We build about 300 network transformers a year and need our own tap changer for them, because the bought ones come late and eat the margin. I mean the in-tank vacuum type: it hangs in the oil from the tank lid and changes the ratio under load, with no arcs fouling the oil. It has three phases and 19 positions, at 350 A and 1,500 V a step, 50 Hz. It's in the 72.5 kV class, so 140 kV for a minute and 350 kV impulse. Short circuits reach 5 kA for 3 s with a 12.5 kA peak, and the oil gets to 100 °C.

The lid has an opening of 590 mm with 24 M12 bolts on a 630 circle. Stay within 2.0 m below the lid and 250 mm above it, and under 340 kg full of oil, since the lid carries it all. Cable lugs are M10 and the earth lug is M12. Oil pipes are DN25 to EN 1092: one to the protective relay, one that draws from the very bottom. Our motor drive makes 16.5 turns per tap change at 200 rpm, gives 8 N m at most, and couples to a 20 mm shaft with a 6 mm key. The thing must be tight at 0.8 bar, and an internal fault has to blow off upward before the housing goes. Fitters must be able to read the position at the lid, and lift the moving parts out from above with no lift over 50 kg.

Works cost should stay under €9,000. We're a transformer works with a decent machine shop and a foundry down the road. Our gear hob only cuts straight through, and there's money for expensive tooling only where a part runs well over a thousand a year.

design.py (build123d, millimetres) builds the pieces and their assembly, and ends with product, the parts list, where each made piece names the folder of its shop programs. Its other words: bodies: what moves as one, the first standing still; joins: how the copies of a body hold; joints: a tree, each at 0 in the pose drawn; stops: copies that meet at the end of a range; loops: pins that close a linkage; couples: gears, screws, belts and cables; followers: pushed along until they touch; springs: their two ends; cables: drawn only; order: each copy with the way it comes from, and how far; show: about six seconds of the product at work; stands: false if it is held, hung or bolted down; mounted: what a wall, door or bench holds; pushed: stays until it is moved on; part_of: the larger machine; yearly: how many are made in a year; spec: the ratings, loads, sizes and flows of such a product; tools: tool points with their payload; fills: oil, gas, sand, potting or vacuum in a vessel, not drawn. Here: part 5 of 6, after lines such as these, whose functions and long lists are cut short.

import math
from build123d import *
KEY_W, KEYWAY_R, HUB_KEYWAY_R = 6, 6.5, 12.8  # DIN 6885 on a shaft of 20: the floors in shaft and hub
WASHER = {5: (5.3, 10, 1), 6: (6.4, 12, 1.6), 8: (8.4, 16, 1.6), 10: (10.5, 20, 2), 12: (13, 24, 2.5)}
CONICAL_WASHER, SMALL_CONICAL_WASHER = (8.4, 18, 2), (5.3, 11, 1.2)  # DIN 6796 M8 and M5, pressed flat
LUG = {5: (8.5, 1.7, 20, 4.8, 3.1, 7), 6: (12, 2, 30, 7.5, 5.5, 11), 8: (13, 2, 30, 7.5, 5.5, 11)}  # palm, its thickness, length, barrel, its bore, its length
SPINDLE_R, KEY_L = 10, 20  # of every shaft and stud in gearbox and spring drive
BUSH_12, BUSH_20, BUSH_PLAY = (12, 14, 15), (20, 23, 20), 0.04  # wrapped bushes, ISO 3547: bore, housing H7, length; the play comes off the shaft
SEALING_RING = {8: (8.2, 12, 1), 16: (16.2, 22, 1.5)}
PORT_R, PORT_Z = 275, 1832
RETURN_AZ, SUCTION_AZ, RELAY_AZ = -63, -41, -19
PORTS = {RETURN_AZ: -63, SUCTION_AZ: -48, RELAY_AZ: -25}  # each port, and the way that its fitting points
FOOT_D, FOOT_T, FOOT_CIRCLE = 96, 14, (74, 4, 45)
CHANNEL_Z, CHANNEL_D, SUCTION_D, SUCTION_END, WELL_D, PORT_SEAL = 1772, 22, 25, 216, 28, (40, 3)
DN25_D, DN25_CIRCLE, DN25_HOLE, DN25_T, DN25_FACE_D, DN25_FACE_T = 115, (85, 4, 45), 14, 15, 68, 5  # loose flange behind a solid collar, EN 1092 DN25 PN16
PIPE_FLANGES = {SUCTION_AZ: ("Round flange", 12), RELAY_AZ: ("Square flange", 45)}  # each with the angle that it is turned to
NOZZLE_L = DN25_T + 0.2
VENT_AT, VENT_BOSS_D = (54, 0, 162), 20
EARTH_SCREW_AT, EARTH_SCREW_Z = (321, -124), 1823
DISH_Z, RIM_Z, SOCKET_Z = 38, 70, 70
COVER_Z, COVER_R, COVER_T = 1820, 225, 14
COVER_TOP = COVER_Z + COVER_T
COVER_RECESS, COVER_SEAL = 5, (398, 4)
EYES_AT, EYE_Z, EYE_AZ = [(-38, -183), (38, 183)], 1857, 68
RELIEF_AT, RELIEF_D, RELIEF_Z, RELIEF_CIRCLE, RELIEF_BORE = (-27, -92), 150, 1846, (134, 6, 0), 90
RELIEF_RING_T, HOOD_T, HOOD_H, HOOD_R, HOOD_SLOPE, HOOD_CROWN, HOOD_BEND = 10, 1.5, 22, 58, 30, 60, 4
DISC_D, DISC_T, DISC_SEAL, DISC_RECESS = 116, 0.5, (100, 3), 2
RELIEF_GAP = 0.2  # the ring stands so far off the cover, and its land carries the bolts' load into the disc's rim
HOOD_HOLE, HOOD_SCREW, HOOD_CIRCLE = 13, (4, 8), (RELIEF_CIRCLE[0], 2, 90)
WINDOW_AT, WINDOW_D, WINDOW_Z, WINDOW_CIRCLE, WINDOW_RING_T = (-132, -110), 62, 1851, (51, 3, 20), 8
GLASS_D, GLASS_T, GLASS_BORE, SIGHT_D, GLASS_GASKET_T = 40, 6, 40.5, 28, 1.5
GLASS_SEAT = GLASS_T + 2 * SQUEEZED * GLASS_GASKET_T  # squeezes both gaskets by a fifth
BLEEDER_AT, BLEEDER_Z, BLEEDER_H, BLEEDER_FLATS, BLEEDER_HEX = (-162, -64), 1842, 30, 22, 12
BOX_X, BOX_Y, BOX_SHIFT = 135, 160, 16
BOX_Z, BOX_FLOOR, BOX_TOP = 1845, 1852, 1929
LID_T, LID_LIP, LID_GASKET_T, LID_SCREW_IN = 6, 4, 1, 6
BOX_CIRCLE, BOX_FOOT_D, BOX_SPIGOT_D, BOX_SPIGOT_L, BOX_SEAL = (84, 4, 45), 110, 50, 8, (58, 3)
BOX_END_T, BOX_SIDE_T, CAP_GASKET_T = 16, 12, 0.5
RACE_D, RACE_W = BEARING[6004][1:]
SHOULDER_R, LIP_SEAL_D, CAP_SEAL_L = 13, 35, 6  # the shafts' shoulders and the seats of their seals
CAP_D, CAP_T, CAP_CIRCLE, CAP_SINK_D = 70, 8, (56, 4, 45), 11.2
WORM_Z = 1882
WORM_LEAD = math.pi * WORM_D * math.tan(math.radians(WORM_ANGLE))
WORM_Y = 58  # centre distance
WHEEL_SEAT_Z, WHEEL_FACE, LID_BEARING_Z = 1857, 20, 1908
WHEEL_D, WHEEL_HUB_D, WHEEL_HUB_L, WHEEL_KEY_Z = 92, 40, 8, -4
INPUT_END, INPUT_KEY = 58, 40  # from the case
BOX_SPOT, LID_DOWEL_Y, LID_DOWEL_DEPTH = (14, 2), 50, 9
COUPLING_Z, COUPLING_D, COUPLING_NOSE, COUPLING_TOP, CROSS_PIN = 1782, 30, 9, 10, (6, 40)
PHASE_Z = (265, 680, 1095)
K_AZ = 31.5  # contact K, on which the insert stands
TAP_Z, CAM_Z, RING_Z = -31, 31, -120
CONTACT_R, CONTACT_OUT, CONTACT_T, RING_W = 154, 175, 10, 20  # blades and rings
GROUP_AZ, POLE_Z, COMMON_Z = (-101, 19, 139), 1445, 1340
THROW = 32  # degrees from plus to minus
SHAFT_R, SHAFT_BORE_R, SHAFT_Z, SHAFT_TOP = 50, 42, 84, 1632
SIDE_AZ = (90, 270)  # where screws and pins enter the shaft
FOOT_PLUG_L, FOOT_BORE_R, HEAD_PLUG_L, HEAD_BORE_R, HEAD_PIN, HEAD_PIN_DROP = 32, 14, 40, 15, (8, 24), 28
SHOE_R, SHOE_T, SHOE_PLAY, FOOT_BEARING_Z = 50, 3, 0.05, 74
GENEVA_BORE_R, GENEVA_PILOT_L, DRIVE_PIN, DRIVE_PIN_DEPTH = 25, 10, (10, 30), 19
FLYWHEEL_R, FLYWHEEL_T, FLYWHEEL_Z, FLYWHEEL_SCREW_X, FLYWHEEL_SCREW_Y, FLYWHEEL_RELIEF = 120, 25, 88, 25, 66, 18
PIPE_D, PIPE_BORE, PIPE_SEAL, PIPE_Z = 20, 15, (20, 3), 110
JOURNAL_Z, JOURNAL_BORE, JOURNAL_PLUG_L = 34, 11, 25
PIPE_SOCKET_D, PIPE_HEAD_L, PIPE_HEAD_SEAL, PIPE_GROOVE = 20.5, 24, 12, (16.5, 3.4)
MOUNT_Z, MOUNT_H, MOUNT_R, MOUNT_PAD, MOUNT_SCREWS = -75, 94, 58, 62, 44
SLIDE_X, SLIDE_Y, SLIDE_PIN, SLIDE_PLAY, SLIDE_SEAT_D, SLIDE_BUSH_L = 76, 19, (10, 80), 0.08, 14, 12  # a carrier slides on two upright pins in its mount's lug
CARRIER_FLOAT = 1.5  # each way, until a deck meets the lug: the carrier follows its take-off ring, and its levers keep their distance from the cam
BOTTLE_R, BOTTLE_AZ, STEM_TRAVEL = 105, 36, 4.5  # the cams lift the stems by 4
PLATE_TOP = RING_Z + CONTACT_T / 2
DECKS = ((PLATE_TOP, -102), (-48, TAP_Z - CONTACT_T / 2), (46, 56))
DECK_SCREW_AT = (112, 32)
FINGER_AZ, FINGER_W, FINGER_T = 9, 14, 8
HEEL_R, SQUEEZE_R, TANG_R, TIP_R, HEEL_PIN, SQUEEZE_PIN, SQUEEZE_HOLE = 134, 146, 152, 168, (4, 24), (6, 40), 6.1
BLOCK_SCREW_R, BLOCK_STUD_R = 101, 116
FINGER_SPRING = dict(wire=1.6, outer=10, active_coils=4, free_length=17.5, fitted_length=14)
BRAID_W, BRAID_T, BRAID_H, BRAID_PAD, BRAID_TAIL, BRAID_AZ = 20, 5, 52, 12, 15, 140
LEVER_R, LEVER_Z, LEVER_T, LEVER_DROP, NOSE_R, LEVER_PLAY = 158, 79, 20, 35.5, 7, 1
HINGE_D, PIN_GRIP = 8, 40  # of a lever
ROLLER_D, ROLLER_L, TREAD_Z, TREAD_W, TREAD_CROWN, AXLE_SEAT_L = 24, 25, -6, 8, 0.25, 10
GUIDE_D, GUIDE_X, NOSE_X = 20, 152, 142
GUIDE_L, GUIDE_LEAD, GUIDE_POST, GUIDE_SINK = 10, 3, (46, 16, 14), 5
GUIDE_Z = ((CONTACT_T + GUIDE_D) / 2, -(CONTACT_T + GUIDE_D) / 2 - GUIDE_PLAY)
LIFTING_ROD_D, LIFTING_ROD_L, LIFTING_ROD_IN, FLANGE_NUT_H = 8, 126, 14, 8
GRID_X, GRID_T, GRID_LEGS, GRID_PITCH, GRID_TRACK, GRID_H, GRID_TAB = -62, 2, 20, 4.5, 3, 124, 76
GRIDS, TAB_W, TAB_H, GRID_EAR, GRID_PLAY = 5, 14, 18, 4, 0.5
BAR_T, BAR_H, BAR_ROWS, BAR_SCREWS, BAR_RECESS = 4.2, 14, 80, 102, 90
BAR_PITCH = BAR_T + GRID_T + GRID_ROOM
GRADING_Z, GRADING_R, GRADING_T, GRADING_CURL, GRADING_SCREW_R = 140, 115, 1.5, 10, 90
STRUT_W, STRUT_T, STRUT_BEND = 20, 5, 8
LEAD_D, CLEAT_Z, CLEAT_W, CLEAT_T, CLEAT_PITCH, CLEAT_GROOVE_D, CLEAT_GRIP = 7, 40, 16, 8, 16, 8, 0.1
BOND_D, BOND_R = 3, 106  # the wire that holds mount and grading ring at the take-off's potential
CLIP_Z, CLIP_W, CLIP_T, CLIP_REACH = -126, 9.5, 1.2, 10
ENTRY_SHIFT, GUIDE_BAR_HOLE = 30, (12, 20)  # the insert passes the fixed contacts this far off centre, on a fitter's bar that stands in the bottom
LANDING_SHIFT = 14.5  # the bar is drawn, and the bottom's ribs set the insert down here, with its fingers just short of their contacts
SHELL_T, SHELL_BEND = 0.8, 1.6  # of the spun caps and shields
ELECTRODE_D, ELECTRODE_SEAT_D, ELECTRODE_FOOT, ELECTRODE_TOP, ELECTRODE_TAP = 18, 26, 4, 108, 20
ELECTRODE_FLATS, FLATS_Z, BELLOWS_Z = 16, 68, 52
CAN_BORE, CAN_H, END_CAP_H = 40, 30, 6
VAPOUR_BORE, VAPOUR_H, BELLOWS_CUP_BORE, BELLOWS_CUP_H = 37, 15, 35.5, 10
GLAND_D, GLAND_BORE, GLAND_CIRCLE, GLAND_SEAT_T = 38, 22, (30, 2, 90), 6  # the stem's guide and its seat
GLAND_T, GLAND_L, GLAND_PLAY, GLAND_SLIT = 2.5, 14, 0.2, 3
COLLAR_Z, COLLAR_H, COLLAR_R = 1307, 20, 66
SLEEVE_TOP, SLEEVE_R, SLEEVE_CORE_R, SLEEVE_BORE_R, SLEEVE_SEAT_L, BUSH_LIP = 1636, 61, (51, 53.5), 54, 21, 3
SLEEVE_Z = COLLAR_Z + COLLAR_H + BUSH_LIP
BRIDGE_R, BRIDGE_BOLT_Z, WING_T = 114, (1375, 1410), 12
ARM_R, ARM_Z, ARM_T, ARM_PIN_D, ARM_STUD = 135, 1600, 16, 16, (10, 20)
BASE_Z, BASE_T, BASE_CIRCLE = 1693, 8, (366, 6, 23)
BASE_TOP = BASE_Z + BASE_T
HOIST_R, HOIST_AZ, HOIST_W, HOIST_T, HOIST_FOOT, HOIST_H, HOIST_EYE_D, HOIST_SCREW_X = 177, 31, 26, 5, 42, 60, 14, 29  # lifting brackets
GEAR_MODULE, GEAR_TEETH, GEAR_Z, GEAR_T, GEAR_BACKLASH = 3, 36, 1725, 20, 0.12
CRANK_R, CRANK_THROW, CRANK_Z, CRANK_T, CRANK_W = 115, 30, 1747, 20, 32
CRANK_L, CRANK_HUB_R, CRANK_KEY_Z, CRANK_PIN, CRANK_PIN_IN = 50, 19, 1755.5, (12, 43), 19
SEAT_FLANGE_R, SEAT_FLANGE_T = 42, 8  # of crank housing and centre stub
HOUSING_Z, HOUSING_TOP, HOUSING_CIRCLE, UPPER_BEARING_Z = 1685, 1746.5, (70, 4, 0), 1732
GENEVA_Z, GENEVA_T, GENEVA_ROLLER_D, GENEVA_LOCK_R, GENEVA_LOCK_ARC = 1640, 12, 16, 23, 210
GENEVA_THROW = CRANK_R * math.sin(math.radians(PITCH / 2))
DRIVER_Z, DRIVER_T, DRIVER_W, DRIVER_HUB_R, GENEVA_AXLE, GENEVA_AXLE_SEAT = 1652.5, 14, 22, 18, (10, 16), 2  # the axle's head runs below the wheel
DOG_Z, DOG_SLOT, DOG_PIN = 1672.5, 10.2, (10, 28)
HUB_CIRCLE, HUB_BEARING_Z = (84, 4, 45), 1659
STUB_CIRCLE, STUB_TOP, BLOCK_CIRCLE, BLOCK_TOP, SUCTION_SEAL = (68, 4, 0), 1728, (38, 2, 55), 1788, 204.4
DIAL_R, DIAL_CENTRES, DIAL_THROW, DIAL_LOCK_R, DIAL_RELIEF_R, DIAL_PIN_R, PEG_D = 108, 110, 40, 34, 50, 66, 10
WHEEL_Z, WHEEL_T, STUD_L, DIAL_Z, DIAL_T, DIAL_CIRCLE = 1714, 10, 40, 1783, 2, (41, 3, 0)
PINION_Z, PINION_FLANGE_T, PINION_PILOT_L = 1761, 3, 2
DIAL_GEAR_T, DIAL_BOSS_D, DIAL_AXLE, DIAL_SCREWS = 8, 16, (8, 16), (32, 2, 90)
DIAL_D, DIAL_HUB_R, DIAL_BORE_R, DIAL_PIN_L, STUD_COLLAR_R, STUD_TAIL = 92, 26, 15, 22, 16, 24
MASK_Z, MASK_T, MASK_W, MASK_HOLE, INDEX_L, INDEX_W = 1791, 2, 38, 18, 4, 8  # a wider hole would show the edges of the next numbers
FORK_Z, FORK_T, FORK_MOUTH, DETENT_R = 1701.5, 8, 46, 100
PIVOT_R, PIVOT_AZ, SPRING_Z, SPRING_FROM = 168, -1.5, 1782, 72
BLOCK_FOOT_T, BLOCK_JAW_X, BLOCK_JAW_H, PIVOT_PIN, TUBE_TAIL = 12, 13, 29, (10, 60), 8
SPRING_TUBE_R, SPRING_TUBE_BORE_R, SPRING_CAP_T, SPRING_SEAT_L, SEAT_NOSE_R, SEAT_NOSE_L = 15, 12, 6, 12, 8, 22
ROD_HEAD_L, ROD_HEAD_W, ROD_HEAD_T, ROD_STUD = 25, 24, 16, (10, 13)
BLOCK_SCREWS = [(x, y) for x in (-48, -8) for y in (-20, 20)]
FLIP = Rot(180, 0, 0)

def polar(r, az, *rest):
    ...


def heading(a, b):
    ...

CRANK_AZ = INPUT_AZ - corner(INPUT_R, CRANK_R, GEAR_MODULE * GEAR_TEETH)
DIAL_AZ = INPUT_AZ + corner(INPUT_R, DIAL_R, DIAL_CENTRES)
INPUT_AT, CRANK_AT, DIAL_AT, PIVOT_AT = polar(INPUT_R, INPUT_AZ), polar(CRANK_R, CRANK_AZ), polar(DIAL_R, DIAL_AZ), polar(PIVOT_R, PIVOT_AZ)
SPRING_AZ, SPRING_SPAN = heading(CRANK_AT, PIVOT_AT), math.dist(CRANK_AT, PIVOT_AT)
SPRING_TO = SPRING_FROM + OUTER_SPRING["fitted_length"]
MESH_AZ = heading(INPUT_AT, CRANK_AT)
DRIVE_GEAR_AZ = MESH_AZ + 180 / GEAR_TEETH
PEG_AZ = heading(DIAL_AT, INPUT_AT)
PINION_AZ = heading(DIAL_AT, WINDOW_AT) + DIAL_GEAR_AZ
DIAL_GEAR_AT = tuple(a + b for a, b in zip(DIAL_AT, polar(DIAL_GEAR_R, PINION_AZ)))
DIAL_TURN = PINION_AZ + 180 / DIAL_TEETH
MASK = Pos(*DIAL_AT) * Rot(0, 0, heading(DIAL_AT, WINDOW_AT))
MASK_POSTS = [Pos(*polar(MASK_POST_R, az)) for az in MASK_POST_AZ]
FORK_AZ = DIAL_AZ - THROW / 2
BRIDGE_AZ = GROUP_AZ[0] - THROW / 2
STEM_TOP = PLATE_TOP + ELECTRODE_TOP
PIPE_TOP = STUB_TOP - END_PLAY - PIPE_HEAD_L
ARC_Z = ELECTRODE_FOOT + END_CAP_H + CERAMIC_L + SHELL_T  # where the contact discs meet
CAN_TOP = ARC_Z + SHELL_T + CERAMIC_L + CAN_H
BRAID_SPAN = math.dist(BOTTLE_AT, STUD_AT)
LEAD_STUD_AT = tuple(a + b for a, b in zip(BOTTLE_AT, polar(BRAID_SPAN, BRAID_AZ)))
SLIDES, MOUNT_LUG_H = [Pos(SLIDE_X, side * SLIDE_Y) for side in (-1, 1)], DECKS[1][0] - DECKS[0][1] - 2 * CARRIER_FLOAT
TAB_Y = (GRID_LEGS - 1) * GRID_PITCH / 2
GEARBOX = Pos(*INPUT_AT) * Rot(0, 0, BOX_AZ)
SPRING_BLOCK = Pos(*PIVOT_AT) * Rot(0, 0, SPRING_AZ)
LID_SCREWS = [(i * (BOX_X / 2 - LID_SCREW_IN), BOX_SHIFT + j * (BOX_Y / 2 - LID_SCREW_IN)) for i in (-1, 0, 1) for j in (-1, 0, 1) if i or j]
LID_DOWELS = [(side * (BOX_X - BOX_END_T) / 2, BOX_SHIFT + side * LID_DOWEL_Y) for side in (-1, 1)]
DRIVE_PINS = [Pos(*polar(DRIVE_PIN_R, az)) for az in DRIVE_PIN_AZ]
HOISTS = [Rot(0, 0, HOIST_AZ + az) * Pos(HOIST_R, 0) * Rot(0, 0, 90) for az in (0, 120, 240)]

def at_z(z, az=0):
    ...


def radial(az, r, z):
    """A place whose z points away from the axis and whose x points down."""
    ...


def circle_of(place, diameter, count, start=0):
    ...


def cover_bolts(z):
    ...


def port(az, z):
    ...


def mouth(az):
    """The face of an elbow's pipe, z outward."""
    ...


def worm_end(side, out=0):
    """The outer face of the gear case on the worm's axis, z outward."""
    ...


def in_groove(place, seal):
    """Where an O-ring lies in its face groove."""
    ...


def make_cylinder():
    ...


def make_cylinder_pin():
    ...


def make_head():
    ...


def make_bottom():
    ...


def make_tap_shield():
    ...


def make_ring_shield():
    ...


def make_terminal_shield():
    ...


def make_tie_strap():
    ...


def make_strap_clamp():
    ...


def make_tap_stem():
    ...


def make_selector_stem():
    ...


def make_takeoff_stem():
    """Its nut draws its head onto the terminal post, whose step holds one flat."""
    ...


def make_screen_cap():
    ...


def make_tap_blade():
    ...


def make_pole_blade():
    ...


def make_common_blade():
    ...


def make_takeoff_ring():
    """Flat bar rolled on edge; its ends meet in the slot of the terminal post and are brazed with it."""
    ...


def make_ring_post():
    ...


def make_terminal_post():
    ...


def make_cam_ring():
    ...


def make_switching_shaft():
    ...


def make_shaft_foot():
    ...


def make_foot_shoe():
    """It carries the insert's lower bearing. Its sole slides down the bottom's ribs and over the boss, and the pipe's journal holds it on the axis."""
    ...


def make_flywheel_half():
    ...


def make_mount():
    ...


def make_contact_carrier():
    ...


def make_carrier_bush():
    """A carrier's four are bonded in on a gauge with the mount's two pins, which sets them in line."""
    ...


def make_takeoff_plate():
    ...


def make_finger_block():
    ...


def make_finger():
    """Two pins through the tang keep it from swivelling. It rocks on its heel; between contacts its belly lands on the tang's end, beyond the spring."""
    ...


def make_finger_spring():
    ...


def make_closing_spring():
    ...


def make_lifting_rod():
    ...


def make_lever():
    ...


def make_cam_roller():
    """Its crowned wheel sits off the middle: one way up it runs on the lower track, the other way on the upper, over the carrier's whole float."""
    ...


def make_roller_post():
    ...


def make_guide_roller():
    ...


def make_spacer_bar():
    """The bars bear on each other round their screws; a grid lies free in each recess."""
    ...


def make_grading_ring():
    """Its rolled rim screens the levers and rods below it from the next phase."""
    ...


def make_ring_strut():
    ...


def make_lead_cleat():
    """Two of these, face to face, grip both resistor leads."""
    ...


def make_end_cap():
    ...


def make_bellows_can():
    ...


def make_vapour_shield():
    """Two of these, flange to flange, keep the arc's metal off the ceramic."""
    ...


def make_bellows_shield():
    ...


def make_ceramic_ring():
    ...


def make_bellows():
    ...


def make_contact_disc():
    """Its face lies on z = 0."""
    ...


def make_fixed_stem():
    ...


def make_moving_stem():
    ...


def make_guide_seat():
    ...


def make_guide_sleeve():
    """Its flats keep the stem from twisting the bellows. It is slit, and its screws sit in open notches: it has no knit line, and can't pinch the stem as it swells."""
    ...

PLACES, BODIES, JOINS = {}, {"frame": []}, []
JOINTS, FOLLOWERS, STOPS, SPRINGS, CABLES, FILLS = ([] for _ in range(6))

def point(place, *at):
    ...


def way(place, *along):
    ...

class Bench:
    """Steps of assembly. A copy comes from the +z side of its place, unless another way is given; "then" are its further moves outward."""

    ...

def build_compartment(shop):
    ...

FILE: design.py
def finger_pair(bench, place, holder):
    """Two fingers on a heel pin and a shoulder screw, which both pass through the tang; one spring on the screw squeezes them onto tang and contact."""
    back, seat = CONTACT_T / 2 + FINGER_T, CONTACT_T / 2 + FINGER_T + FINGER_SPRING["fitted_length"]
    bench.put("Dowel 4x24", place * Pos(HEEL_R, 0, -HEEL_PIN[1] / 2), travel=26, join=(holder, "press"))
    bench.put("Finger", place * Pos(HEEL_R, 0, CONTACT_T / 2), place * Pos(HEEL_R, 0, -CONTACT_T / 2) * FLIP, travel=15)
    bench.put("Shoulder screw 6x40", place * Pos(SQUEEZE_R, 0, seat) * FLIP, travel=52)
    bench.put("Finger spring", place * Pos(SQUEEZE_R, 0, back), travel=26)
    bench.put("Washer M5", place * Pos(SQUEEZE_R, 0, seat), travel=15)
    bench.put("Lock nut M5", place * Pos(SQUEEZE_R, 0, seat + WASHER[5][2]), travel=15)


def build_resistor(unit, base):
    """Five grids in series, 2.25 ohm, between steatite bars. Gives the two lugs' places."""
    face = base * Location(Plane((GRID_X, 0, MOUNT_Z), (0, -1, 0), (-1, 0, 0)))
    rows, lugs, link = [face * Pos(0, row * BAR_ROWS / 2) for row in (-1, 1)], [], None
    unit.put("Spacer bar", *rows, body="rotor")
    for k in range(GRIDS):
        layer, level = Bench(f"{unit.name} grid {k + 1}", "rotor"), face * at_z(BAR_T + k * BAR_PITCH)
        grid = layer.put("Resistor grid", level, join=link and (link, "weld"))
        if k in (0, GRIDS - 1):
            tab = level * Pos(TAB_Y if k else -TAB_Y, GRID_TAB, GRID_T / 2) * Rot(0, 0, 90) * (Pos() if k else FLIP)
            layer.put("Button screw M6x12", tab * at_z(-GRID_T / 2) * FLIP)
            layer.put("Lug M6", tab * at_z(GRID_T / 2))
            layer.put("Lock nut M6", tab * at_z(GRID_T / 2 + LUG[6][1]))
            lugs.append(tab * at_z(GRID_T / 2))
        if k < GRIDS - 1:
            link = layer.put("Grid link", level * Pos(-TAB_Y if k % 2 else TAB_Y, GRID_TAB, GRID_T), join=(grid, "weld"))  # TIG
        unit.take(layer, way(face))
        unit.put("Spacer bar", *[row * at_z((k + 1) * BAR_PITCH) for row in rows], body="rotor")
    bolts = [row * Pos(side * BAR_SCREWS / 2, 0, (GRIDS + 1) * BAR_PITCH) for side in (-1, 1) for row in rows]
    unit.put("Conical washer M5", *bolts, body="rotor")
    unit.put("Bolt M5x50", *[bolt * at_z(SMALL_CONICAL_WASHER[2]) for bolt in bolts], body="rotor")
    return lugs


def build_interrupter(name, foot, body, stem):
    """Stacked with filler foils, then evacuated and brazed shut in one furnace run; the guide goes on afterwards."""
    stack, middle, below = Bench(f"{name}, brazed", body), foot * at_z(ARC_Z), (0, 0, -1)
    fixed = stack.put("Fixed stem", foot)
    cap = stack.put("End cap", foot * at_z(ELECTRODE_FOOT), join=(fixed, "braze"))
    ceramic = stack.put("Ceramic ring", foot * at_z(ELECTRODE_FOOT + END_CAP_H), join=(cap, "braze"))
    screen = stack.put("Vapour shield", middle * at_z(-VAPOUR_H), join=(ceramic, "braze"))
    discs = [stack.put("Contact disc", middle * FLIP, side=below, join=(fixed, "braze")), stack.put("Contact disc", middle, body=stem)]
    screen = stack.put("Vapour shield", middle * at_z(VAPOUR_H) * FLIP, side=below, join=(screen, "braze"))
    ceramic = stack.put("Ceramic ring", middle * at_z(SHELL_T), join=(screen, "braze"))
    moving = stack.put("Moving stem", foot, body=stem, join=(discs[1], "braze"))
    stack.put("Bellows shield", foot * at_z(BELLOWS_Z), body=stem, join=(moving, "braze"))
    bellows = stack.put("Bellows", foot * at_z(BELLOWS_Z + SHELL_T))  # its lower end is brazed to the bellows shield, which moves with the stem
    can = stack.put("Bellows can", foot * at_z(CAN_TOP) * FLIP, side=below, join=(ceramic, "braze"))
    stack.put("Guide seat", foot * at_z(CAN_TOP), join=(can, "braze"))
    JOINS.append([bellows, can, "braze"])
    SPRINGS.append({"copy": bellows, "from": [stem, point(foot, 0, 0, BELLOWS_Z + SHELL_T)], "to": [body, point(foot, 0, 0, CAN_TOP - SHELL_T)]})
    STOPS.append({"joint": stem, "at": 0, "between": discs[::-1]})
    FILLS.append({"in": cap, "of": "vacuum", "litres": 0.06})
    unit = Bench(name, body)
    unit.take(stack)
    unit.put("Guide sleeve", foot * at_z(CAN_TOP + GLAND_SEAT_T))
    unit.put("Screw M4x8", *circle_of(foot * at_z(CAN_TOP + GLAND_SEAT_T + GLAND_T), *GLAND_CIRCLE))
    return unit


def crimped(body, lug, stud, sense):
    """A wire's end in the barrel of its lug."""
    palm, _, length, barrel, _, crimp = LUG[stud]
    return [body, point(lug, length - (palm + crimp) / 2, 0, barrel / 2), way(lug, sense, 0, 0)]


def build_braid(unit, stud, top, stem, way_out):
    ends = [Pos(point(a)) * Rot(0, 0, heading(point(a), point(b))) for a, b in ((stud, top), (top, stud))]
    unit.steps.append({"put": [unit.copy("Braid end", ends[0]), unit.copy("Braid end", ends[1], stem)], "path": [[0, 0, 24], way_out]})
    x, crown = BRAID_PAD + BRAID_T / 2, BRAID_H - BRAID_T / 2
    for y in ((k + 0.5) * BRAID_T - BRAID_W / 2 for k in range(BRAID_W // BRAID_T)):
        arch = [[unit.body, point(ends[0], x, y, z), [0, 0, 1]] for z in (BRAID_TAIL - 1, crown + x - BRAID_SPAN / 2)] + [[unit.body, point(ends[0], BRAID_SPAN / 2, y, crown), way(ends[0], 1, 0, 0)]]
        CABLES.append({"d": BRAID_T, "finish": "copper", "through": [*arch, [stem, point(ends[1], x, -y, BRAID_TAIL - 1), [0, 0, -1]]]})

def build_grading_ring(insert, base):
    """Two struts under the mount's screws carry it; one has the cleat for the leads, the other the bonding wire's clip and lug. Gives that wire's way."""
    insert.put("Ring strut", *[base * radial(az, MOUNT_PAD, GRADING_Z) for az in SIDE_AZ])
    insert.put("Screw M8x25", *[base * radial(az, MOUNT_PAD + STRUT_T, MOUNT_Z + k * MOUNT_SCREWS / 2) for az in SIDE_AZ for k in (-1, 1)])
    near = base * radial(SIDE_AZ[0], MOUNT_PAD + STRUT_T, CLEAT_Z) * Rot(0, 0, 90)
    cleat, far = near * Pos(1.5 * CLEAT_PITCH, 0), near * Pos(3 * CLEAT_PITCH, 0)
    insert.put("Lead cleat", cleat)
    insert.put("Lead cleat", cleat * at_z(2 * CLEAT_T) * FLIP, side=(0, 0, -1))
    insert.fasten(5, 25, near * at_z(2 * CLEAT_T), far * at_z(2 * CLEAT_T))
    insert.put("Lock nut M5", far * FLIP, travel=12, then=[(60, 0, 0)])
    clip, bond = (base * radial(SIDE_AZ[1], MOUNT_PAD + STRUT_T, z) * Rot(0, 0, az) for z, az in ((CLIP_Z, 90), (CLEAT_Z, 15)))
    insert.put("Wire clip", clip)
    insert.put("Washer M5", clip * at_z(2 * CLIP_T))
    insert.put("Lug M5", bond)
    insert.put("Button screw M5x8", clip * at_z(2 * CLIP_T + WASHER[5][2]), bond * at_z(LUG[5][1]))
    insert.put("Grading ring", base * at_z(GRADING_Z), travel=SHAFT_TOP - base.position.Z)
    insert.put("Button screw M5x8", *[base * Pos(*polar(GRADING_SCREW_R, az, GRADING_Z + GRADING_T)) for az in SIDE_AZ])
    return [*[["rotor", point(clip, CLIP_REACH, y, CLIP_T + BOND_D / 2), [0, 0, 1]] for y in (-CLIP_W / 2, CLIP_W / 2, MOUNT_H - 15)], crimped("rotor", bond, 5, -1)]


def build_phase(insert, phase, z):
    base, body = at_z(z, K_AZ), f"carrier {phase}"
    unit = Bench(f"phase {phase}", body)
    (under, shelf), outward = DECKS[1], [(100, 0, 0)]
    carrier = unit.put("Contact carrier", base)
    unit.put("Carrier bush", *[base * slide * seat for slide in SLIDES for seat in (at_z(PLATE_TOP), at_z(shelf) * FLIP)], side=(0, 0, -1), travel=20, then=[(-40, 0, 0)], join=(carrier, "glue"))
    mount = unit.put("Mount", base * at_z(MOUNT_Z), body="rotor", side=(-1, 0, 0), travel=120)
    unit.put("Dowel 10x80", *[base * slide * at_z(MOUNT_Z - SLIDE_PIN[1] / 2) for slide in SLIDES], body="rotor", side=(0, 0, -1), travel=100, join=(mount, "press"))
    tracks = [base * Rot(0, 0, side * FINGER_AZ) for side in (-1, 1)]
    blocks = unit.put("Finger block", *[track * at_z(TAP_Z) for track in tracks], side=(1, 0, 0))
    unit.fasten(6, 20, *[track * Pos(BLOCK_SCREW_R, 0, under) * FLIP for track in tracks], travel=22, then=outward)
    unit.fasten(8, 40, *[track * Pos(BLOCK_STUD_R, 0, under) * FLIP for track in tracks], kind="Bolt", travel=41, then=outward)  # between the decks, a spanner comes in from the side
    ear = base * Pos(*LEAD_STUD_AT)
    studs = [track * Pos(BLOCK_STUD_R, 0, shelf + CONTACT_T) for track in tracks] + [ear * at_z(shelf + WASHER[8][2] + FLANGE_NUT_H)]
    unit.fasten(8, 45, ear * at_z(under) * FLIP, kind="Bolt")  # threaded to the head
    unit.put("Washer M8", ear * at_z(shelf))
    unit.put("Flange nut", studs[2] * FLIP, side=(0, 0, -1))  # back nut: braid and lead are squeezed against it, with no epoxy in the stack

    paths = {"main": base * Rot(0, 0, -BOTTLE_AZ), "transition": base * Rot(0, 0, BOTTLE_AZ)}
    for path, arm in paths.items():
        unit.take(build_interrupter(f"{path} interrupter {phase}", arm * Pos(BOTTLE_R, 0, PLATE_TOP), body, f"{path} stem {phase}"), (0, 0, -1), ELECTRODE_TOP + 10)
    takeoff = Bench(f"take-off plate {phase}", body)
    plate = takeoff.put("Takeoff plate", base * at_z(PLATE_TOP))
    takeoff.put("Roller post", base * radial(0, GUIDE_X, RING_Z))
    takeoff.put("Screw M5x16", base * radial(0, GUIDE_X - GUIDE_SINK, RING_Z))
    axles = [base * radial(0, GUIDE_X, RING_Z + level) for level in GUIDE_Z]
    guides = takeoff.put("Guide roller", *axles)
    takeoff.put("Shoulder screw 6x10", *axles)
    bond = base * Pos(BOND_R, 0, PLATE_TOP - CONTACT_T) * Rot(0, 0, 225) * FLIP
    takeoff.put("Lug M5", bond)
    takeoff.put("Button screw M5x8", bond * at_z(LUG[5][1]))
    unit.take(takeoff, (0, 0, -1))
    unit.fasten(6, 25, *[base * Pos(DECK_SCREW_AT[0], side * DECK_SCREW_AT[1], DECKS[0][1]) for side in (-1, 1)], kind="Bolt", travel=27, then=outward)
    unit.put("Conical washer", *[arm * Pos(BOTTLE_R, 0, PLATE_TOP - CONTACT_T) * FLIP for arm in paths.values()])
    unit.put("Bolt M8x30", *[arm * Pos(BOTTLE_R, 0, PLATE_TOP - CONTACT_T - CONICAL_WASHER[2]) * FLIP for arm in paths.values()])

    for (path, arm), stud in zip(paths.items(), studs[::2]):
        stem, lever = f"{path} stem {phase}", f"{path} lever {phase}"
        top, pivot = arm * Pos(BOTTLE_R, 0, STEM_TOP), arm * Pos(LEVER_R, 0, LEVER_Z)
        seat = top * at_z(BRAID_T + CONICAL_WASHER[2] + FLANGE_NUT_H)
        build_braid(unit, stud, top, stem, way(arm, 100, 60 if path == "transition" else -60, 0))
        unit.put("Conical washer", top * at_z(BRAID_T), body=stem, side=(1, 0, 0))
        unit.put("Flange nut", seat * FLIP, body=stem, side=(1, 0, 0))
        spring = unit.put("Closing spring", seat, side=(1, 0, 0))
        unit.put("Lifting rod", top, body=stem, travel=110)
        rocker = Bench(lever, lever)
        rocker_arm = rocker.put("Lever", pivot)
        wheel = pivot * at_z(-LEVER_DROP - ROLLER_L / 2)
        roller = rocker.put("Cam roller", wheel, side=(0, 0, -1)) if path == "main" else rocker.put("Cam roller", wheel * FLIP)
        rocker.put("Shoulder screw 8x35", pivot * at_z(AXLE_SEAT_L - LEVER_DROP) * FLIP)
        unit.take(rocker, way(arm, 1, 0, 0))
        pin = pivot * Pos(0, PIN_GRIP / 2) * Rot(90, 0, 0)
        unit.put("Shoulder screw 8x40", pin, travel=53)
        unit.put("Lock nut M6", pin * FLIP, travel=15)
        collar = unit.put("Flange nut", arm * Pos(BOTTLE_R, 0, LEVER_Z + NOSE_R + LEVER_PLAY), body=stem)
        unit.put("Jam nut", arm * Pos(BOTTLE_R, 0, LEVER_Z + NOSE_R + LEVER_PLAY + FLANGE_NUT_H), body=stem)
        JOINTS.append({"name": lever, "type": "hinge", "on": body, "moves": lever, "at": point(pivot), "axis": way(arm, 0, 1, 0), "range": [0, 6]})
        JOINTS.append({"name": stem, "type": "slide", "on": body, "moves": stem, "at": point(top), "axis": [0, 0, 1], "range": [0, STEM_TRAVEL]})
        FOLLOWERS.append({"joint": lever, "between": [roller, f"Cam ring-{phase}"], "toward": -1})
        FOLLOWERS.append({"joint": stem, "between": [collar, rocker_arm], "toward": -1})
        SPRINGS.append({"copy": spring, "from": [stem, point(seat)], "to": [body, point(arm, BOTTLE_R, 0, DECKS[2][0])]})
    lugs = [studs[2] * at_z(BRAID_T, 195), studs[1] * Rot(0, 0, 156)]
    unit.put("Lug M8", *lugs, travel=20)
    for piece, rise in (("Conical washer", 0), ("Flange nut", CONICAL_WASHER[2])):
        unit.put(piece, studs[0] * at_z(BRAID_T + rise), studs[1] * at_z(LUG[8][1] + rise), travel=35, then=outward)
        unit.put(piece, studs[2] * at_z(BRAID_T + LUG[8][1] + rise))
    for track, level, holder in zip([*tracks, tracks[0]], (TAP_Z, TAP_Z, RING_Z), [*blocks, plate]):  # last, since they would stand in the spanner's way
        finger_pair(unit, track * at_z(level), holder)

    tabs = build_resistor(unit, base)
    y, up = MOUNT_PAD + STRUT_T + CLEAT_T, (0, 0, 1)
    gripped = [[((-k * CLEAT_PITCH, y, CLEAT_Z + end * CLEAT_W / 2), up) for end in (-1, 1)] for k in (2, 1)]
    routes = ([((-16, 79, -4), (-0.7, -0.2, 0.7)), *gripped[0], ((-47, 59, 72), (-0.7, -0.7, 0))],
              [((58, 44, -16), (-0.8, 0.55, 0.25)), ((10, y, 2), (-0.9, 0.15, 0.4)), *gripped[1], ((-47, 54, 95), (-0.7, -0.7, 0.1)), ((-86, -18, 82), (-0.3, -0.8, -0.5))])
    for lug, tab, route in zip(lugs, tabs, routes):
        CABLES.append({"d": LEAD_D, "finish": "brown plastic", "through": [crimped(body, lug, 8, 1), *[["rotor", point(base, *at), way(base, *to)] for at, to in route], crimped("rotor", tab, 6, -1)]})
    JOINTS.insert(0, {"name": body, "type": "slide", "on": "rotor", "moves": body, "at": point(base, SLIDE_X, 0, MOUNT_Z), "axis": [0, 0, 1], "range": [-CARRIER_FLOAT, CARRIER_FLOAT]})
    STOPS.extend({"joint": body, "at": end * CARRIER_FLOAT, "between": [carrier, mount]} for end in (-1, 1))
    FOLLOWERS.insert(0, {"joint": body, "between": [guides[0], f"Takeoff ring-{phase}"], "toward": -1})
    insert.take(unit, (0, 0, 1), SHAFT_TOP + 160 - z)
    sag = ["rotor", point(base, 30, -62, CLIP_Z - 20), way(base, -0.85, -0.5, 0)]
    CABLES.append({"d": BOND_D, "finish": "brown plastic", "through": [crimped(body, bond, 5, 1), sag, *build_grading_ring(insert, base)]})


def build_insert(shop):
    unit = Bench("insert", "rotor")
    shaft = unit.put("Switching shaft", at_z(SHAFT_Z, K_AZ))
    sole, end = Bench("foot bearing"), Bench("shaft foot", "rotor")
    shoe = sole.put("Foot shoe", at_z(SOCKET_Z))
    inner, outer = sole.bearing(6008, at_z(FOOT_BEARING_Z), "frame", "rotor")
    foot = end.put("Shaft foot", at_z(SHAFT_Z), join=(shaft, "glue"))
    end.take(sole, (0, 0, -1))  # a split shim of 1 between sole and outer ring carries the force past the balls, and is drawn out sideways
    JOINS.extend(([inner, shoe, "press"], [outer, foot, "press"]))
    unit.take(end, (0, 0, -1))
    halves = [at_z(FLYWHEEL_Z, K_AZ + az) for az in (0, 180)]
    unit.put("Flywheel half", *halves, side=(1, 0, 0), join=(shaft, "clamp"))
    unit.put("Screw M10x40", *[half * Pos(FLYWHEEL_SCREW_X, FLYWHEEL_SCREW_Y, FLYWHEEL_T / 2) * Rot(0, 90, 0) for half in halves], travel=130)
    for phase, z in enumerate(PHASE_Z, 1):
        build_phase(unit, phase, z)
    unit.put("Shaft collar", at_z(COLLAR_Z, K_AZ), travel=350)
    unit.put("Screw M8x25", *[radial(K_AZ + az, COLLAR_R, COLLAR_Z + COLLAR_H / 2) for az in SIDE_AZ])
    plug = unit.put("Shaft head", at_z(SHAFT_TOP, K_AZ), join=(shaft, "glue"))
    unit.put("Dowel 8x24", *[radial(K_AZ + az, SHAFT_R - HEAD_PIN[1] - 1, SHAFT_TOP - HEAD_PIN_DROP) for az in SIDE_AZ], join=(plug, "press"))
    unit.put("Dowel 10x30", *[at_z(GENEVA_Z - DRIVE_PIN_DEPTH, K_AZ) * pin for pin in DRIVE_PINS], join=(plug, "press"))
    ramp = ENTRY_SHIFT - LANDING_SHIFT
    shop.take(unit, path=[way(at_z(0, K_AZ), *move) for move in ((-LANDING_SHIFT, 0, 0), (-ramp, 0, ramp), (0, 0, COVER_Z))])
    pipe = Bench("suction pipe")
    tube = pipe.put("Suction pipe", at_z(PIPE_Z))
    pipe.put("Pipe journal", at_z(JOURNAL_Z), side=(0, 0, -1), join=(tube, "glue"))
    pipe.put("Pipe head", at_z(PIPE_TOP), join=(tube, "glue"))
    pipe.put("O ring 16x2.5", at_z(PIPE_TOP + PIPE_HEAD_SEAL))
    shop.take(pipe, (0, 0, 1), COVER_Z)


def build_selector(shop):
    unit = Bench("change-over carrier", "change-over")
    sleeve = unit.put("Selector carrier", at_z(SLEEVE_Z, BRIDGE_AZ))
    unit.put("Selector bush", at_z(SLEEVE_Z), at_z(SLEEVE_TOP) * FLIP, side=(0, 0, -1), join=(sleeve, "glue"))
    for az in GROUP_AZ:
        arm = Rot(0, 0, az - THROW / 2)
        bridge = unit.put("Bridge", arm * at_z(COMMON_Z), side=(1, 0, 0))
        unit.put("Washer M8", *[arm * Pos(BRIDGE_R, FINGER_W / 2 + WING_T, z) * Rot(-90, 0, 0) for z in BRIDGE_BOLT_Z])
        unit.put("Bolt M8x25", *[arm * Pos(BRIDGE_R, FINGER_W / 2 + WING_T + WASHER[8][2], z) * Rot(-90, 0, 0) for z in BRIDGE_BOLT_Z])
        for z in (POLE_Z, COMMON_Z):
            finger_pair(unit, arm * at_z(z), bridge)
    shop.take(unit, (0, 0, 1), 550, turn={"at": [0, 0, 0], "axis": [0, 0, 1], "angle": -30})


def build_spring_unit():
    line = Pos(*CRANK_AT, SPRING_Z) * Rot(0, 0, SPRING_AZ)
    along = lambda s: line * Pos(s, 0) * Rot(0, 90, 0)
    unit = Bench("spring unit", "spring tube")
    cap = unit.put("Spring cap", along(SPRING_FROM))
    unit.put("Spring tube", along(SPRING_FROM), join=(cap, "weld"))  # TIG, all round
    unit.put("Bush 12", along(SPRING_FROM - BUSH_12[2]), side=(0, 0, -1), join=(cap, "press"))
    springs = [unit.put(piece, along(SPRING_FROM), travel=200) for piece in ("Inner spring", "Outer spring")]
    rod = Bench("pull rod", "pull rod")
    rod.put("Pull rod", along(CRANK_THROW + ROD_HEAD_L))
    seat = rod.put("Inner seat", along(SPRING_TO))
    unit.take(rod, way(line, 1, 0, 0), 230)
    collar = unit.put("Outer seat", along(SPRING_TO), body="pull rod")
    pin = unit.put("Dowel 6x40", line * Pos(SPRING_TO + SPRING_SEAT_L / 2, CROSS_PIN[1] / 2) * Rot(90, 0, 0), body="pull rod")
    JOINS.extend([pin, part, "press"] for part in (seat, collar))
    unit.put("Dashpot", along(SPRING_SPAN), travel=110)
    eye = unit.put("Rod head", line * Pos(CRANK_THROW, 0), body="pull rod", side=(-1, 0, 0))
    unit.put("Bush 12", line * Pos(CRANK_THROW, 0, -BUSH_12[2] / 2), body="pull rod", join=(eye, "press"))
    SPRINGS.extend({"copy": spring, "from": ["spring tube", point(along(SPRING_FROM))], "to": ["pull rod", point(along(SPRING_TO))]} for spring in springs)
    return unit


def build_drive(shop):
    unit = Bench("spring drive")
    crank, dial, below = Pos(*CRANK_AT), Pos(*DIAL_AT) * Rot(0, 0, PEG_AZ), (0, 0, -1)
    unit.put("Base plate", at_z(BASE_TOP))
    unit.put("Lifting bracket", *[place * at_z(BASE_TOP) for place in HOISTS])
    unit.put("Bolt M8x12", *[place * Pos(HOIST_SCREW_X, 0, BASE_TOP + HOIST_T) for place in HOISTS])
    studs = [Pos(*at) for at in (INPUT_AT, DIAL_AT)]
    unit.put("Wheel stud", *[stud * at_z(BASE_TOP) for stud in studs])
    unit.put("Washer M12", *[stud * at_z(BASE_Z) * FLIP for stud in studs])
    unit.put("Lock nut M12", *[stud * at_z(BASE_Z - WASHER[12][2]) * FLIP for stud in studs])
    unit.put("Centre stub", at_z(BASE_Z), side=below)
    unit.put("Screw M6x16", *circle_of(at_z(BASE_Z - SEAT_FLANGE_T) * FLIP, *STUB_CIRCLE))
    unit.put("Crank housing", crank * at_z(BASE_TOP))
    unit.put("Screw M6x16", *circle_of(crank * at_z(BASE_TOP + SEAT_FLANGE_T), *HOUSING_CIRCLE))
    rings = [unit.bearing(6004, crank * at_z(HOUSING_Z), "crank", "frame", below), unit.bearing(6004, crank * at_z(UPPER_BEARING_Z), "crank", "frame")]

    spindle = Bench("crank shaft", "crank")
    shaft = spindle.put("Crank shaft", crank * at_z(HOUSING_Z, SPRING_AZ))
    driver = crank * at_z(DRIVER_Z, CRANK_AZ)
    spindle.put("Geneva driver", driver, body="driver", side=below)
    spindle.put("Dowel 10x28", crank * radial(CRANK_AZ, 1 - SPINDLE_R, DOG_Z), join=(shaft, "press"))
    spindle.put("Geneva roller", driver * Pos(GENEVA_THROW, 0) * FLIP, body="driver")
    spindle.put("Shoulder screw 10x16", driver * Pos(GENEVA_THROW, 0, GENEVA_AXLE_SEAT) * FLIP, body="driver")
    unit.take(spindle, below, 130)
    JOINS.extend([inner, shaft, "press"] for inner, _ in rings)
    hub = Bench("Geneva hub", "rotor")
    boss = hub.put("Geneva hub", at_z(GENEVA_Z + GENEVA_T, K_AZ))
    JOINS.append([hub.bearing(6008, at_z(HUB_BEARING_Z), "frame", "rotor", below)[1], boss, "press"])
    unit.take(hub, below)
    unit.put("Circlip 40", at_z(HUB_BEARING_Z) * FLIP)
    unit.put("Geneva wheel", at_z(GENEVA_Z, CRANK_AZ), body="rotor", side=below)
    unit.put("Sunk screw M6x25", *circle_of(at_z(GENEVA_Z, K_AZ) * FLIP, *HUB_CIRCLE), body="rotor")

    fork = at_z(FORK_Z, FORK_AZ)
    unit.put("Selector fork", fork, body="change-over")
    unit.put("Circlip 50", fork * at_z(FORK_T + 0.2))
    unit.put("Selector pin", fork * Pos(-ARM_R, 0), body="change-over", side=below)
    unit.put("Lock nut M10", fork * Pos(-ARM_R, 0, FORK_T), body="change-over")
    detent = fork * Pos(-DETENT_R, 0) * FLIP
    unit.steps.append({"put": [unit.copy("Plunger body", detent, "change-over"), unit.copy("Plunger ball", detent, "detent")], "from": [0, 0, 1], "travel": 60})
    counter = Bench("dial wheel", "dial")
    wheel = counter.put("Dial wheel", dial * at_z(WHEEL_Z))
    counter.put("Dowel 10x22", Pos(*polar(DIAL_R - DIAL_PIN_R, DIAL_AZ, WHEEL_Z + WHEEL_T - DIAL_PIN_L)), join=(wheel, "press"))
    sleeve = counter.put("Dial hub", dial * at_z(WHEEL_Z))
    for z in (WHEEL_Z, WHEEL_Z + BUSH_20[2]):
        counter.put("Bush 20", dial * at_z(z), travel=70, join=(sleeve, "press"))
    unit.take(counter, (0, 0, 1))
    unit.put("Circlip 20", dial * at_z(WHEEL_Z + STUD_L + 0.25))
    pinion = Bench("input gear", "output")
    gear = pinion.put("Input gear", studs[0] * at_z(GEAR_Z, MESH_AZ))
    for z in (WHEEL_Z, WHEEL_Z + BUSH_20[2]):
        pinion.put("Bush 20", studs[0] * at_z(z), travel=90, join=(gear, "press"))
    unit.take(pinion, (0, 0, 1))
    unit.put("Circlip 20", studs[0] * at_z(WHEEL_Z + STUD_L + 0.25))
    capped = Bench("dial pinion", "dial")
    cap = capped.put("Pinion cap", dial * at_z(PINION_Z))
    capped.put("Dial pinion", Pos(*DIAL_AT) * at_z(PINION_Z + PINION_FLANGE_T, PINION_AZ), join=(cap, "press"))
    unit.take(capped, (0, 0, 1))
    unit.put("Screw M5x50", *circle_of(dial * at_z(PINION_Z + PINION_FLANGE_T), *DIAL_CIRCLE), body="dial", travel=70)
    unit.put("Mask post", *[MASK * post * at_z(BASE_TOP) for post in MASK_POSTS], travel=100)
    indicator, axle = Bench("position indicator", "indicator"), Pos(*DIAL_GEAR_AT) * Rot(0, 0, DIAL_TURN)
    indicator.put("Dial gear", axle * at_z(DIAL_Z - DIAL_GEAR_T))
    indicator.put("Dial", axle * at_z(DIAL_Z))
    indicator.put("Button screw M5x8", *circle_of(axle * at_z(DIAL_Z + DIAL_T), *DIAL_SCREWS))
    indicator.put("Shoulder screw 8x16", axle * at_z(MASK_Z) * FLIP, body="frame")
    indicator.put("Dial mask", MASK * at_z(MASK_Z), body="frame")
    indicator.put("Lock nut M6", axle * at_z(MASK_Z + MASK_T), body="frame")
    unit.take(indicator, (0, 0, 1))
    unit.put("Screw M6x100", *[MASK * post * at_z(MASK_Z + MASK_T) for post in MASK_POSTS], travel=110)

    winder = Bench("drive gear", "drive gear")
    gear = winder.put("Drive gear", crank * at_z(GEAR_Z, DRIVE_GEAR_AZ))
    JOINS.append([winder.bearing(6010, crank * at_z(GEAR_Z), "frame", "drive gear", below)[1], gear, "press"])
    unit.take(winder, (0, 0, 1))
    unit.put("Circlip 50", crank * at_z(GEAR_Z + 16))
    unit.put("Key", crank * radial(SPRING_AZ + 90, KEYWAY_R, CRANK_KEY_Z), body="crank", travel=8)
    arm = unit.put("Crank", crank * at_z(CRANK_Z, SPRING_AZ), body="crank")
    unit.put("Circlip 20", crank * at_z(CRANK_Z + CRANK_T), body="crank")
    unit.put("Crank pin", crank * at_z(CRANK_Z + CRANK_T - CRANK_PIN_IN, SPRING_AZ) * Pos(CRANK_THROW, 0), body="crank", join=(arm, "press"))
    springs = build_spring_unit()
    block = springs.put("Spring block", SPRING_BLOCK * at_z(BASE_TOP), body="frame", side=(1, 0, 0))
    springs.put("Dowel 10x60", SPRING_BLOCK * at_z(SPRING_Z + BLOCK_JAW_H - PIVOT_PIN[1]), body="frame", join=(block, "press"))
    unit.take(springs, (0, 0, 1), 120)
    for x, y in BLOCK_SCREWS:
        unit.put("Screw M8x20", SPRING_BLOCK * Pos(x, y, BASE_TOP + BLOCK_FOOT_T), travel=22, then=[(0, y, 0), (0, 0, 100)])
    shop.take(unit, (0, 0, 1), 260)
    shop.put("Screw M8x25", *circle_of(at_z(BASE_TOP), *BASE_CIRCLE), travel=150)

    shop.put("O ring 20x3", in_groove(at_z(STUB_TOP), PIPE_SEAL), travel=100)
    bend = Bench("suction tube")
    block = bend.put("Suction block", at_z(STUB_TOP, SUCTION_AZ))
    bend.put("Suction tube", radial(SUCTION_AZ, 0, CHANNEL_Z), join=(block, "glue"))
    bend.put("O ring 18x4", radial(SUCTION_AZ, SUCTION_SEAL, CHANNEL_Z))
    shop.take(bend, path=[[round(v, 3) for v in polar(-18, SUCTION_AZ, 0)], [0, 0, 120]])
    shop.put("Screw M5x60", *circle_of(at_z(BLOCK_TOP - 9, SUCTION_AZ), *BLOCK_CIRCLE), travel=110)


def build_gearbox(unit):
    case = unit.put("Gear case", GEARBOX * at_z(COVER_TOP))
    unit.put("Screw M6x25", *circle_of(GEARBOX * at_z(BOX_FLOOR - BOX_SPOT[1]), *BOX_CIRCLE), travel=110)
    lower = unit.bearing(6004, GEARBOX * at_z(WHEEL_SEAT_Z - RACE_W), "output", "frame", travel=100)
    unit.put("Wheel spacer", GEARBOX * at_z(WHEEL_SEAT_Z), body="output", travel=100)
    wheel = GEARBOX * at_z(WORM_Z, 90)
    unit.put("Worm wheel", wheel, body="output", travel=100)
    spindle = Bench("output shaft", "output")
    shaft = spindle.put("Output shaft", wheel)
    spindle.put("Key", wheel * radial(0, KEYWAY_R, WHEEL_KEY_Z))
    upper = spindle.bearing(6004, GEARBOX * at_z(LID_BEARING_Z), "output", "frame")
    JOINS.extend([inner, shaft, "press"] for inner, _ in (lower, upper))
    unit.take(spindle, (0, 0, 1), 170)  # a tube backs the lower inner ring through the seal's empty seat
    unit.put("Shaft seal", GEARBOX * at_z(COVER_TOP) * FLIP, travel=80, join=(case, "press"))  # over a fitting sleeve that covers the cross hole
    worm = unit.put("Worm shaft", GEARBOX * Pos(0, WORM_Y, WORM_Z) * Rot(0, 90, -90), body="input", travel=160)
    unit.steps[-1] |= {"lead": WORM_LEAD, "at": point(GEARBOX, 0, WORM_Y, WORM_Z)}  # it is screwed into the wheel's throat
    for side, piece in ((-1, "Blind cap"), (1, "Seal cap")):
        JOINS.append([unit.bearing(6004, GEARBOX * worm_end(side, -BOX_END_T), "input", "frame", travel=90)[0], worm, "press"])
        unit.put("Cap gasket", GEARBOX * worm_end(side), travel=70)
        end = Bench(piece.lower())
        cap = end.put(piece, GEARBOX * worm_end(side, CAP_GASKET_T))
        if side > 0:
            end.put("Shaft seal", GEARBOX * worm_end(side, CAP_GASKET_T + CAP_SEAL_L) * FLIP, join=(cap, "press"))
        unit.take(end, way(GEARBOX * worm_end(side)))
        unit.put("Sunk screw M5x16", *circle_of(GEARBOX * worm_end(side, CAP_GASKET_T + CAP_T), *CAP_CIRCLE))
    unit.put("Key", GEARBOX * Pos(BOX_X / 2 + INPUT_KEY, WORM_Y, WORM_Z + KEYWAY_R), body="input", join=(worm, "press"))
    pilot = unit.put("Coupling pilot", GEARBOX * at_z(COUPLING_Z, 90), body="output", side=(0, 0, -1))
    pin = unit.put("Dowel 6x40", GEARBOX * radial(90, -CROSS_PIN[1] / 2, COUPLING_Z), body="output")
    JOINS.extend([pin, part, "press"] for part in (shaft, pilot))
    unit.put("Dowel 5x16", *[GEARBOX * Pos(*at, BOX_TOP - LID_DOWEL_DEPTH) for at in LID_DOWELS], join=(case, "press"))
    FILLS.append({"in": case, "of": "grease", "litres": 0.4})  # fluid gear grease to above the mesh; it is renewed through the lid
    unit.put("Lid gasket", GEARBOX * at_z(BOX_TOP))
    unit.put("Gear lid", GEARBOX * at_z(BOX_TOP + LID_GASKET_T))
    unit.put("Bolt M6x20", *[GEARBOX * Pos(*at, BOX_TOP + LID_GASKET_T + LID_T) for at in LID_SCREWS])


def build_cover(shop):
    unit = Bench("cover")
    unit.put("Cover", at_z(COVER_Z))
    unit.put("O ring 398x4", in_groove(at_z(COVER_Z) * FLIP, COVER_SEAL))
    unit.put("O ring 58x3", in_groove(GEARBOX * at_z(COVER_TOP), BOX_SEAL))
    build_gearbox(unit)
    disc, relief = Pos(*RELIEF_AT, RELIEF_Z - DISC_RECESS), Pos(*RELIEF_AT, RELIEF_Z + RELIEF_GAP)
    window, bleeder = Pos(*WINDOW_AT, WINDOW_Z), Pos(*BLEEDER_AT, BLEEDER_Z)
    unit.put("O ring 100x3", in_groove(disc, DISC_SEAL))
    unit.put("Rupture disc", disc)
    unit.put("Relief ring", relief)
    unit.fasten(6, 25, *circle_of(relief * at_z(RELIEF_RING_T), *RELIEF_CIRCLE), kind="Bolt")
    unit.put("Relief hood", relief * at_z(RELIEF_RING_T))
    unit.put("Hood screw", *circle_of(relief * at_z(RELIEF_RING_T + HOOD_T), *HOOD_CIRCLE))
    glass = window * at_z(-(GLASS_SEAT + GLASS_T) / 2)
    unit.put("Window gasket", window * at_z(-GLASS_SEAT))
    unit.put("Sight glass", glass)
    unit.put("Window gasket", glass * at_z(GLASS_T))
    unit.put("Window ring", window)
    unit.put("Screw M5x16", *circle_of(window * at_z(WINDOW_RING_T), *WINDOW_CIRCLE))
    unit.put("Sealing ring M16", bleeder)
    unit.put("Bleeder", bleeder * at_z(SEALING_RING[16][2]))
    unit.put("Eye bolt", *[Pos(*at) * at_z(EYE_Z, EYE_AZ) for at in EYES_AT])
    shop.take(unit, (0, 0, 1))
    shop.put("Washer M10", *cover_bolts(COVER_TOP))
    shop.put("Bolt M10x35", *cover_bolts(COVER_TOP + WASHER[10][2]))

    shop.put("O ring 40x3", *[in_groove(port(az, PORT_Z), PORT_SEAL) for az in PORTS])
    shop.put("Port blank", port(RETURN_AZ, PORT_Z))
    elbows = [port(az, PORT_Z) for az in PIPE_FLANGES]
    for elbow, (az, (piece, angle)) in zip(elbows, PIPE_FLANGES.items()):
        unit, body = Bench(f"elbow with {piece.lower()}"), piece.lower()
        pipe = unit.put("Elbow", elbow)
        unit.put(piece, mouth(az) * at_z(-(DN25_T + NOZZLE_L) / 2, angle), body=body)
        unit.put("Lap collar", mouth(az), join=(pipe, "glue"))
        shop.take(unit, (0, 0, 1))
        JOINTS.append({"name": body, "type": "hinge", "on": "frame", "moves": body, "at": point(mouth(az), 0, 0, -NOZZLE_L / 2), "axis": way(mouth(az))})
    for piece, z in (("Washer M10", FOOT_T), ("Bolt M10x35", FOOT_T + WASHER[10][2])):
        shop.put(piece, *[bolt for az in PORTS for bolt in circle_of(port(az, PORT_Z + z), *FOOT_CIRCLE)], travel=37, then=[(9, 0, 0), (0, 0, 160)])
    vents = [elbow * Pos(*VENT_AT) for elbow in elbows] + [bleeder * at_z(SEALING_RING[16][2] + BLEEDER_H)]
    shop.put("Sealing ring M8", *vents)
    shop.put("Bolt M8x12", *[vent * at_z(SEALING_RING[8][2]) for vent in vents])
    shop.put("Washer M12", Pos(*EARTH_SCREW_AT, EARTH_SCREW_Z))
    shop.put("Bolt M12x16", Pos(*EARTH_SCREW_AT, EARTH_SCREW_Z + WASHER[12][2]))


SHOP = Bench()
for build in (build_compartment, build_insert, build_selector, build_drive, build_cover):
    build(SHOP)


def copies(piece, shape):
    return [place * shape for place in PLACES[piece]]


if __name__ == "__main__":
    assembly = Compound(children=[
        *copies("Cylinder", make_cylinder()),  # Cylinder
        *copies("Takeoff ring", make_takeoff_ring()),  # Takeoff ring
        *copies("Ring post", make_ring_post()),  # Ring post
        *copies("Terminal post", make_terminal_post()),  # Terminal post
        *copies("Takeoff stem", make_takeoff_stem()),  # Takeoff stem
        *copies("Cam ring", make_cam_ring()),  # Cam ring
        *copies("Tap blade", make_tap_blade()),  # Tap blade
        *copies("Tap stem", make_tap_stem()),  # Tap stem
        *copies("Pole blade", make_pole_blade()),  # Pole blade
        *copies("Selector stem", make_selector_stem()),  # Selector stem
        *copies("Common blade", make_common_blade()),  # Common blade
        *copies("Bottom", make_bottom()),  # Bottom
        *copies("Head", make_head()),  # Head
        *copies("Cylinder pin", make_cylinder_pin()),  # Cylinder pin

        *copies("Tap shield", make_tap_shield()),  # Tap shield
        *copies("Ring shield", make_ring_shield()),  # Ring shield
        *copies("Tie strap", make_tie_strap()),  # Tie strap
        *copies("Terminal shield", make_terminal_shield()),  # Terminal shield
        *copies("Screen cap", make_screen_cap()),  # Screen cap
        *copies("Strap clamp", make_strap_clamp()),  # Strap clamp
        *copies("Switching shaft", make_switching_shaft()),  # Switching shaft
        *copies("Shaft foot", make_shaft_foot()),  # Shaft foot
        *copies("Foot shoe", make_foot_shoe()),  # Foot shoe
        *copies("Flywheel half", make_flywheel_half()),  # Flywheel half
        *copies("Contact carrier", make_contact_carrier()),  # Contact carrier
        *copies("Carrier bush", make_carrier_bush()),  # Carrier bush
        *copies("Finger block", make_finger_block()),  # Finger block
        *copies("Finger", make_finger()),  # Finger
        *copies("Finger spring", make_finger_spring()),  # Finger spring
        *copies("Takeoff plate", make_takeoff_plate()),  # Takeoff plate
        *copies("Roller post", make_roller_post()),  # Roller post
        *copies("Guide roller", make_guide_roller()),  # Guide roller
        *copies("Fixed stem", make_fixed_stem()),  # Fixed stem
        *copies("End cap", make_end_cap()),  # End cap
        *copies("Ceramic ring", make_ceramic_ring()),  # Ceramic ring
        *copies("Vapour shield", make_vapour_shield()),  # Vapour shield
        *copies("Contact disc", make_contact_disc()),  # Contact disc
        *copies("Moving stem", make_moving_stem()),  # Moving stem
        *copies("Bellows shield", make_bellows_shield()),  # Bellows shield
        *copies("Bellows", make_bellows()),  # Bellows
        *copies("Bellows can", make_bellows_can()),  # Bellows can
        *copies("Guide seat", make_guide_seat()),  # Guide seat
        *copies("Guide sleeve", make_guide_sleeve()),  # Guide sleeve
        *copies("Ring strut", make_ring_strut()),  # Ring strut
        *copies("Lead cleat", make_lead_cleat()),  # Lead cleat
        *copies("Grading ring", make_grading_ring()),  # Grading ring
        *copies("Closing spring", make_closing_spring()),  # Closing spring
        *copies("Lifting rod", make_lifting_rod()),  # Lifting rod
        *copies("Lever", make_lever()),  # Lever
        *copies("Cam roller", make_cam_roller()),  # Cam roller
        *copies("Mount", make_mount()),  # Mount
        *copies("Spacer bar", make_spacer_bar()),  # Spacer bar
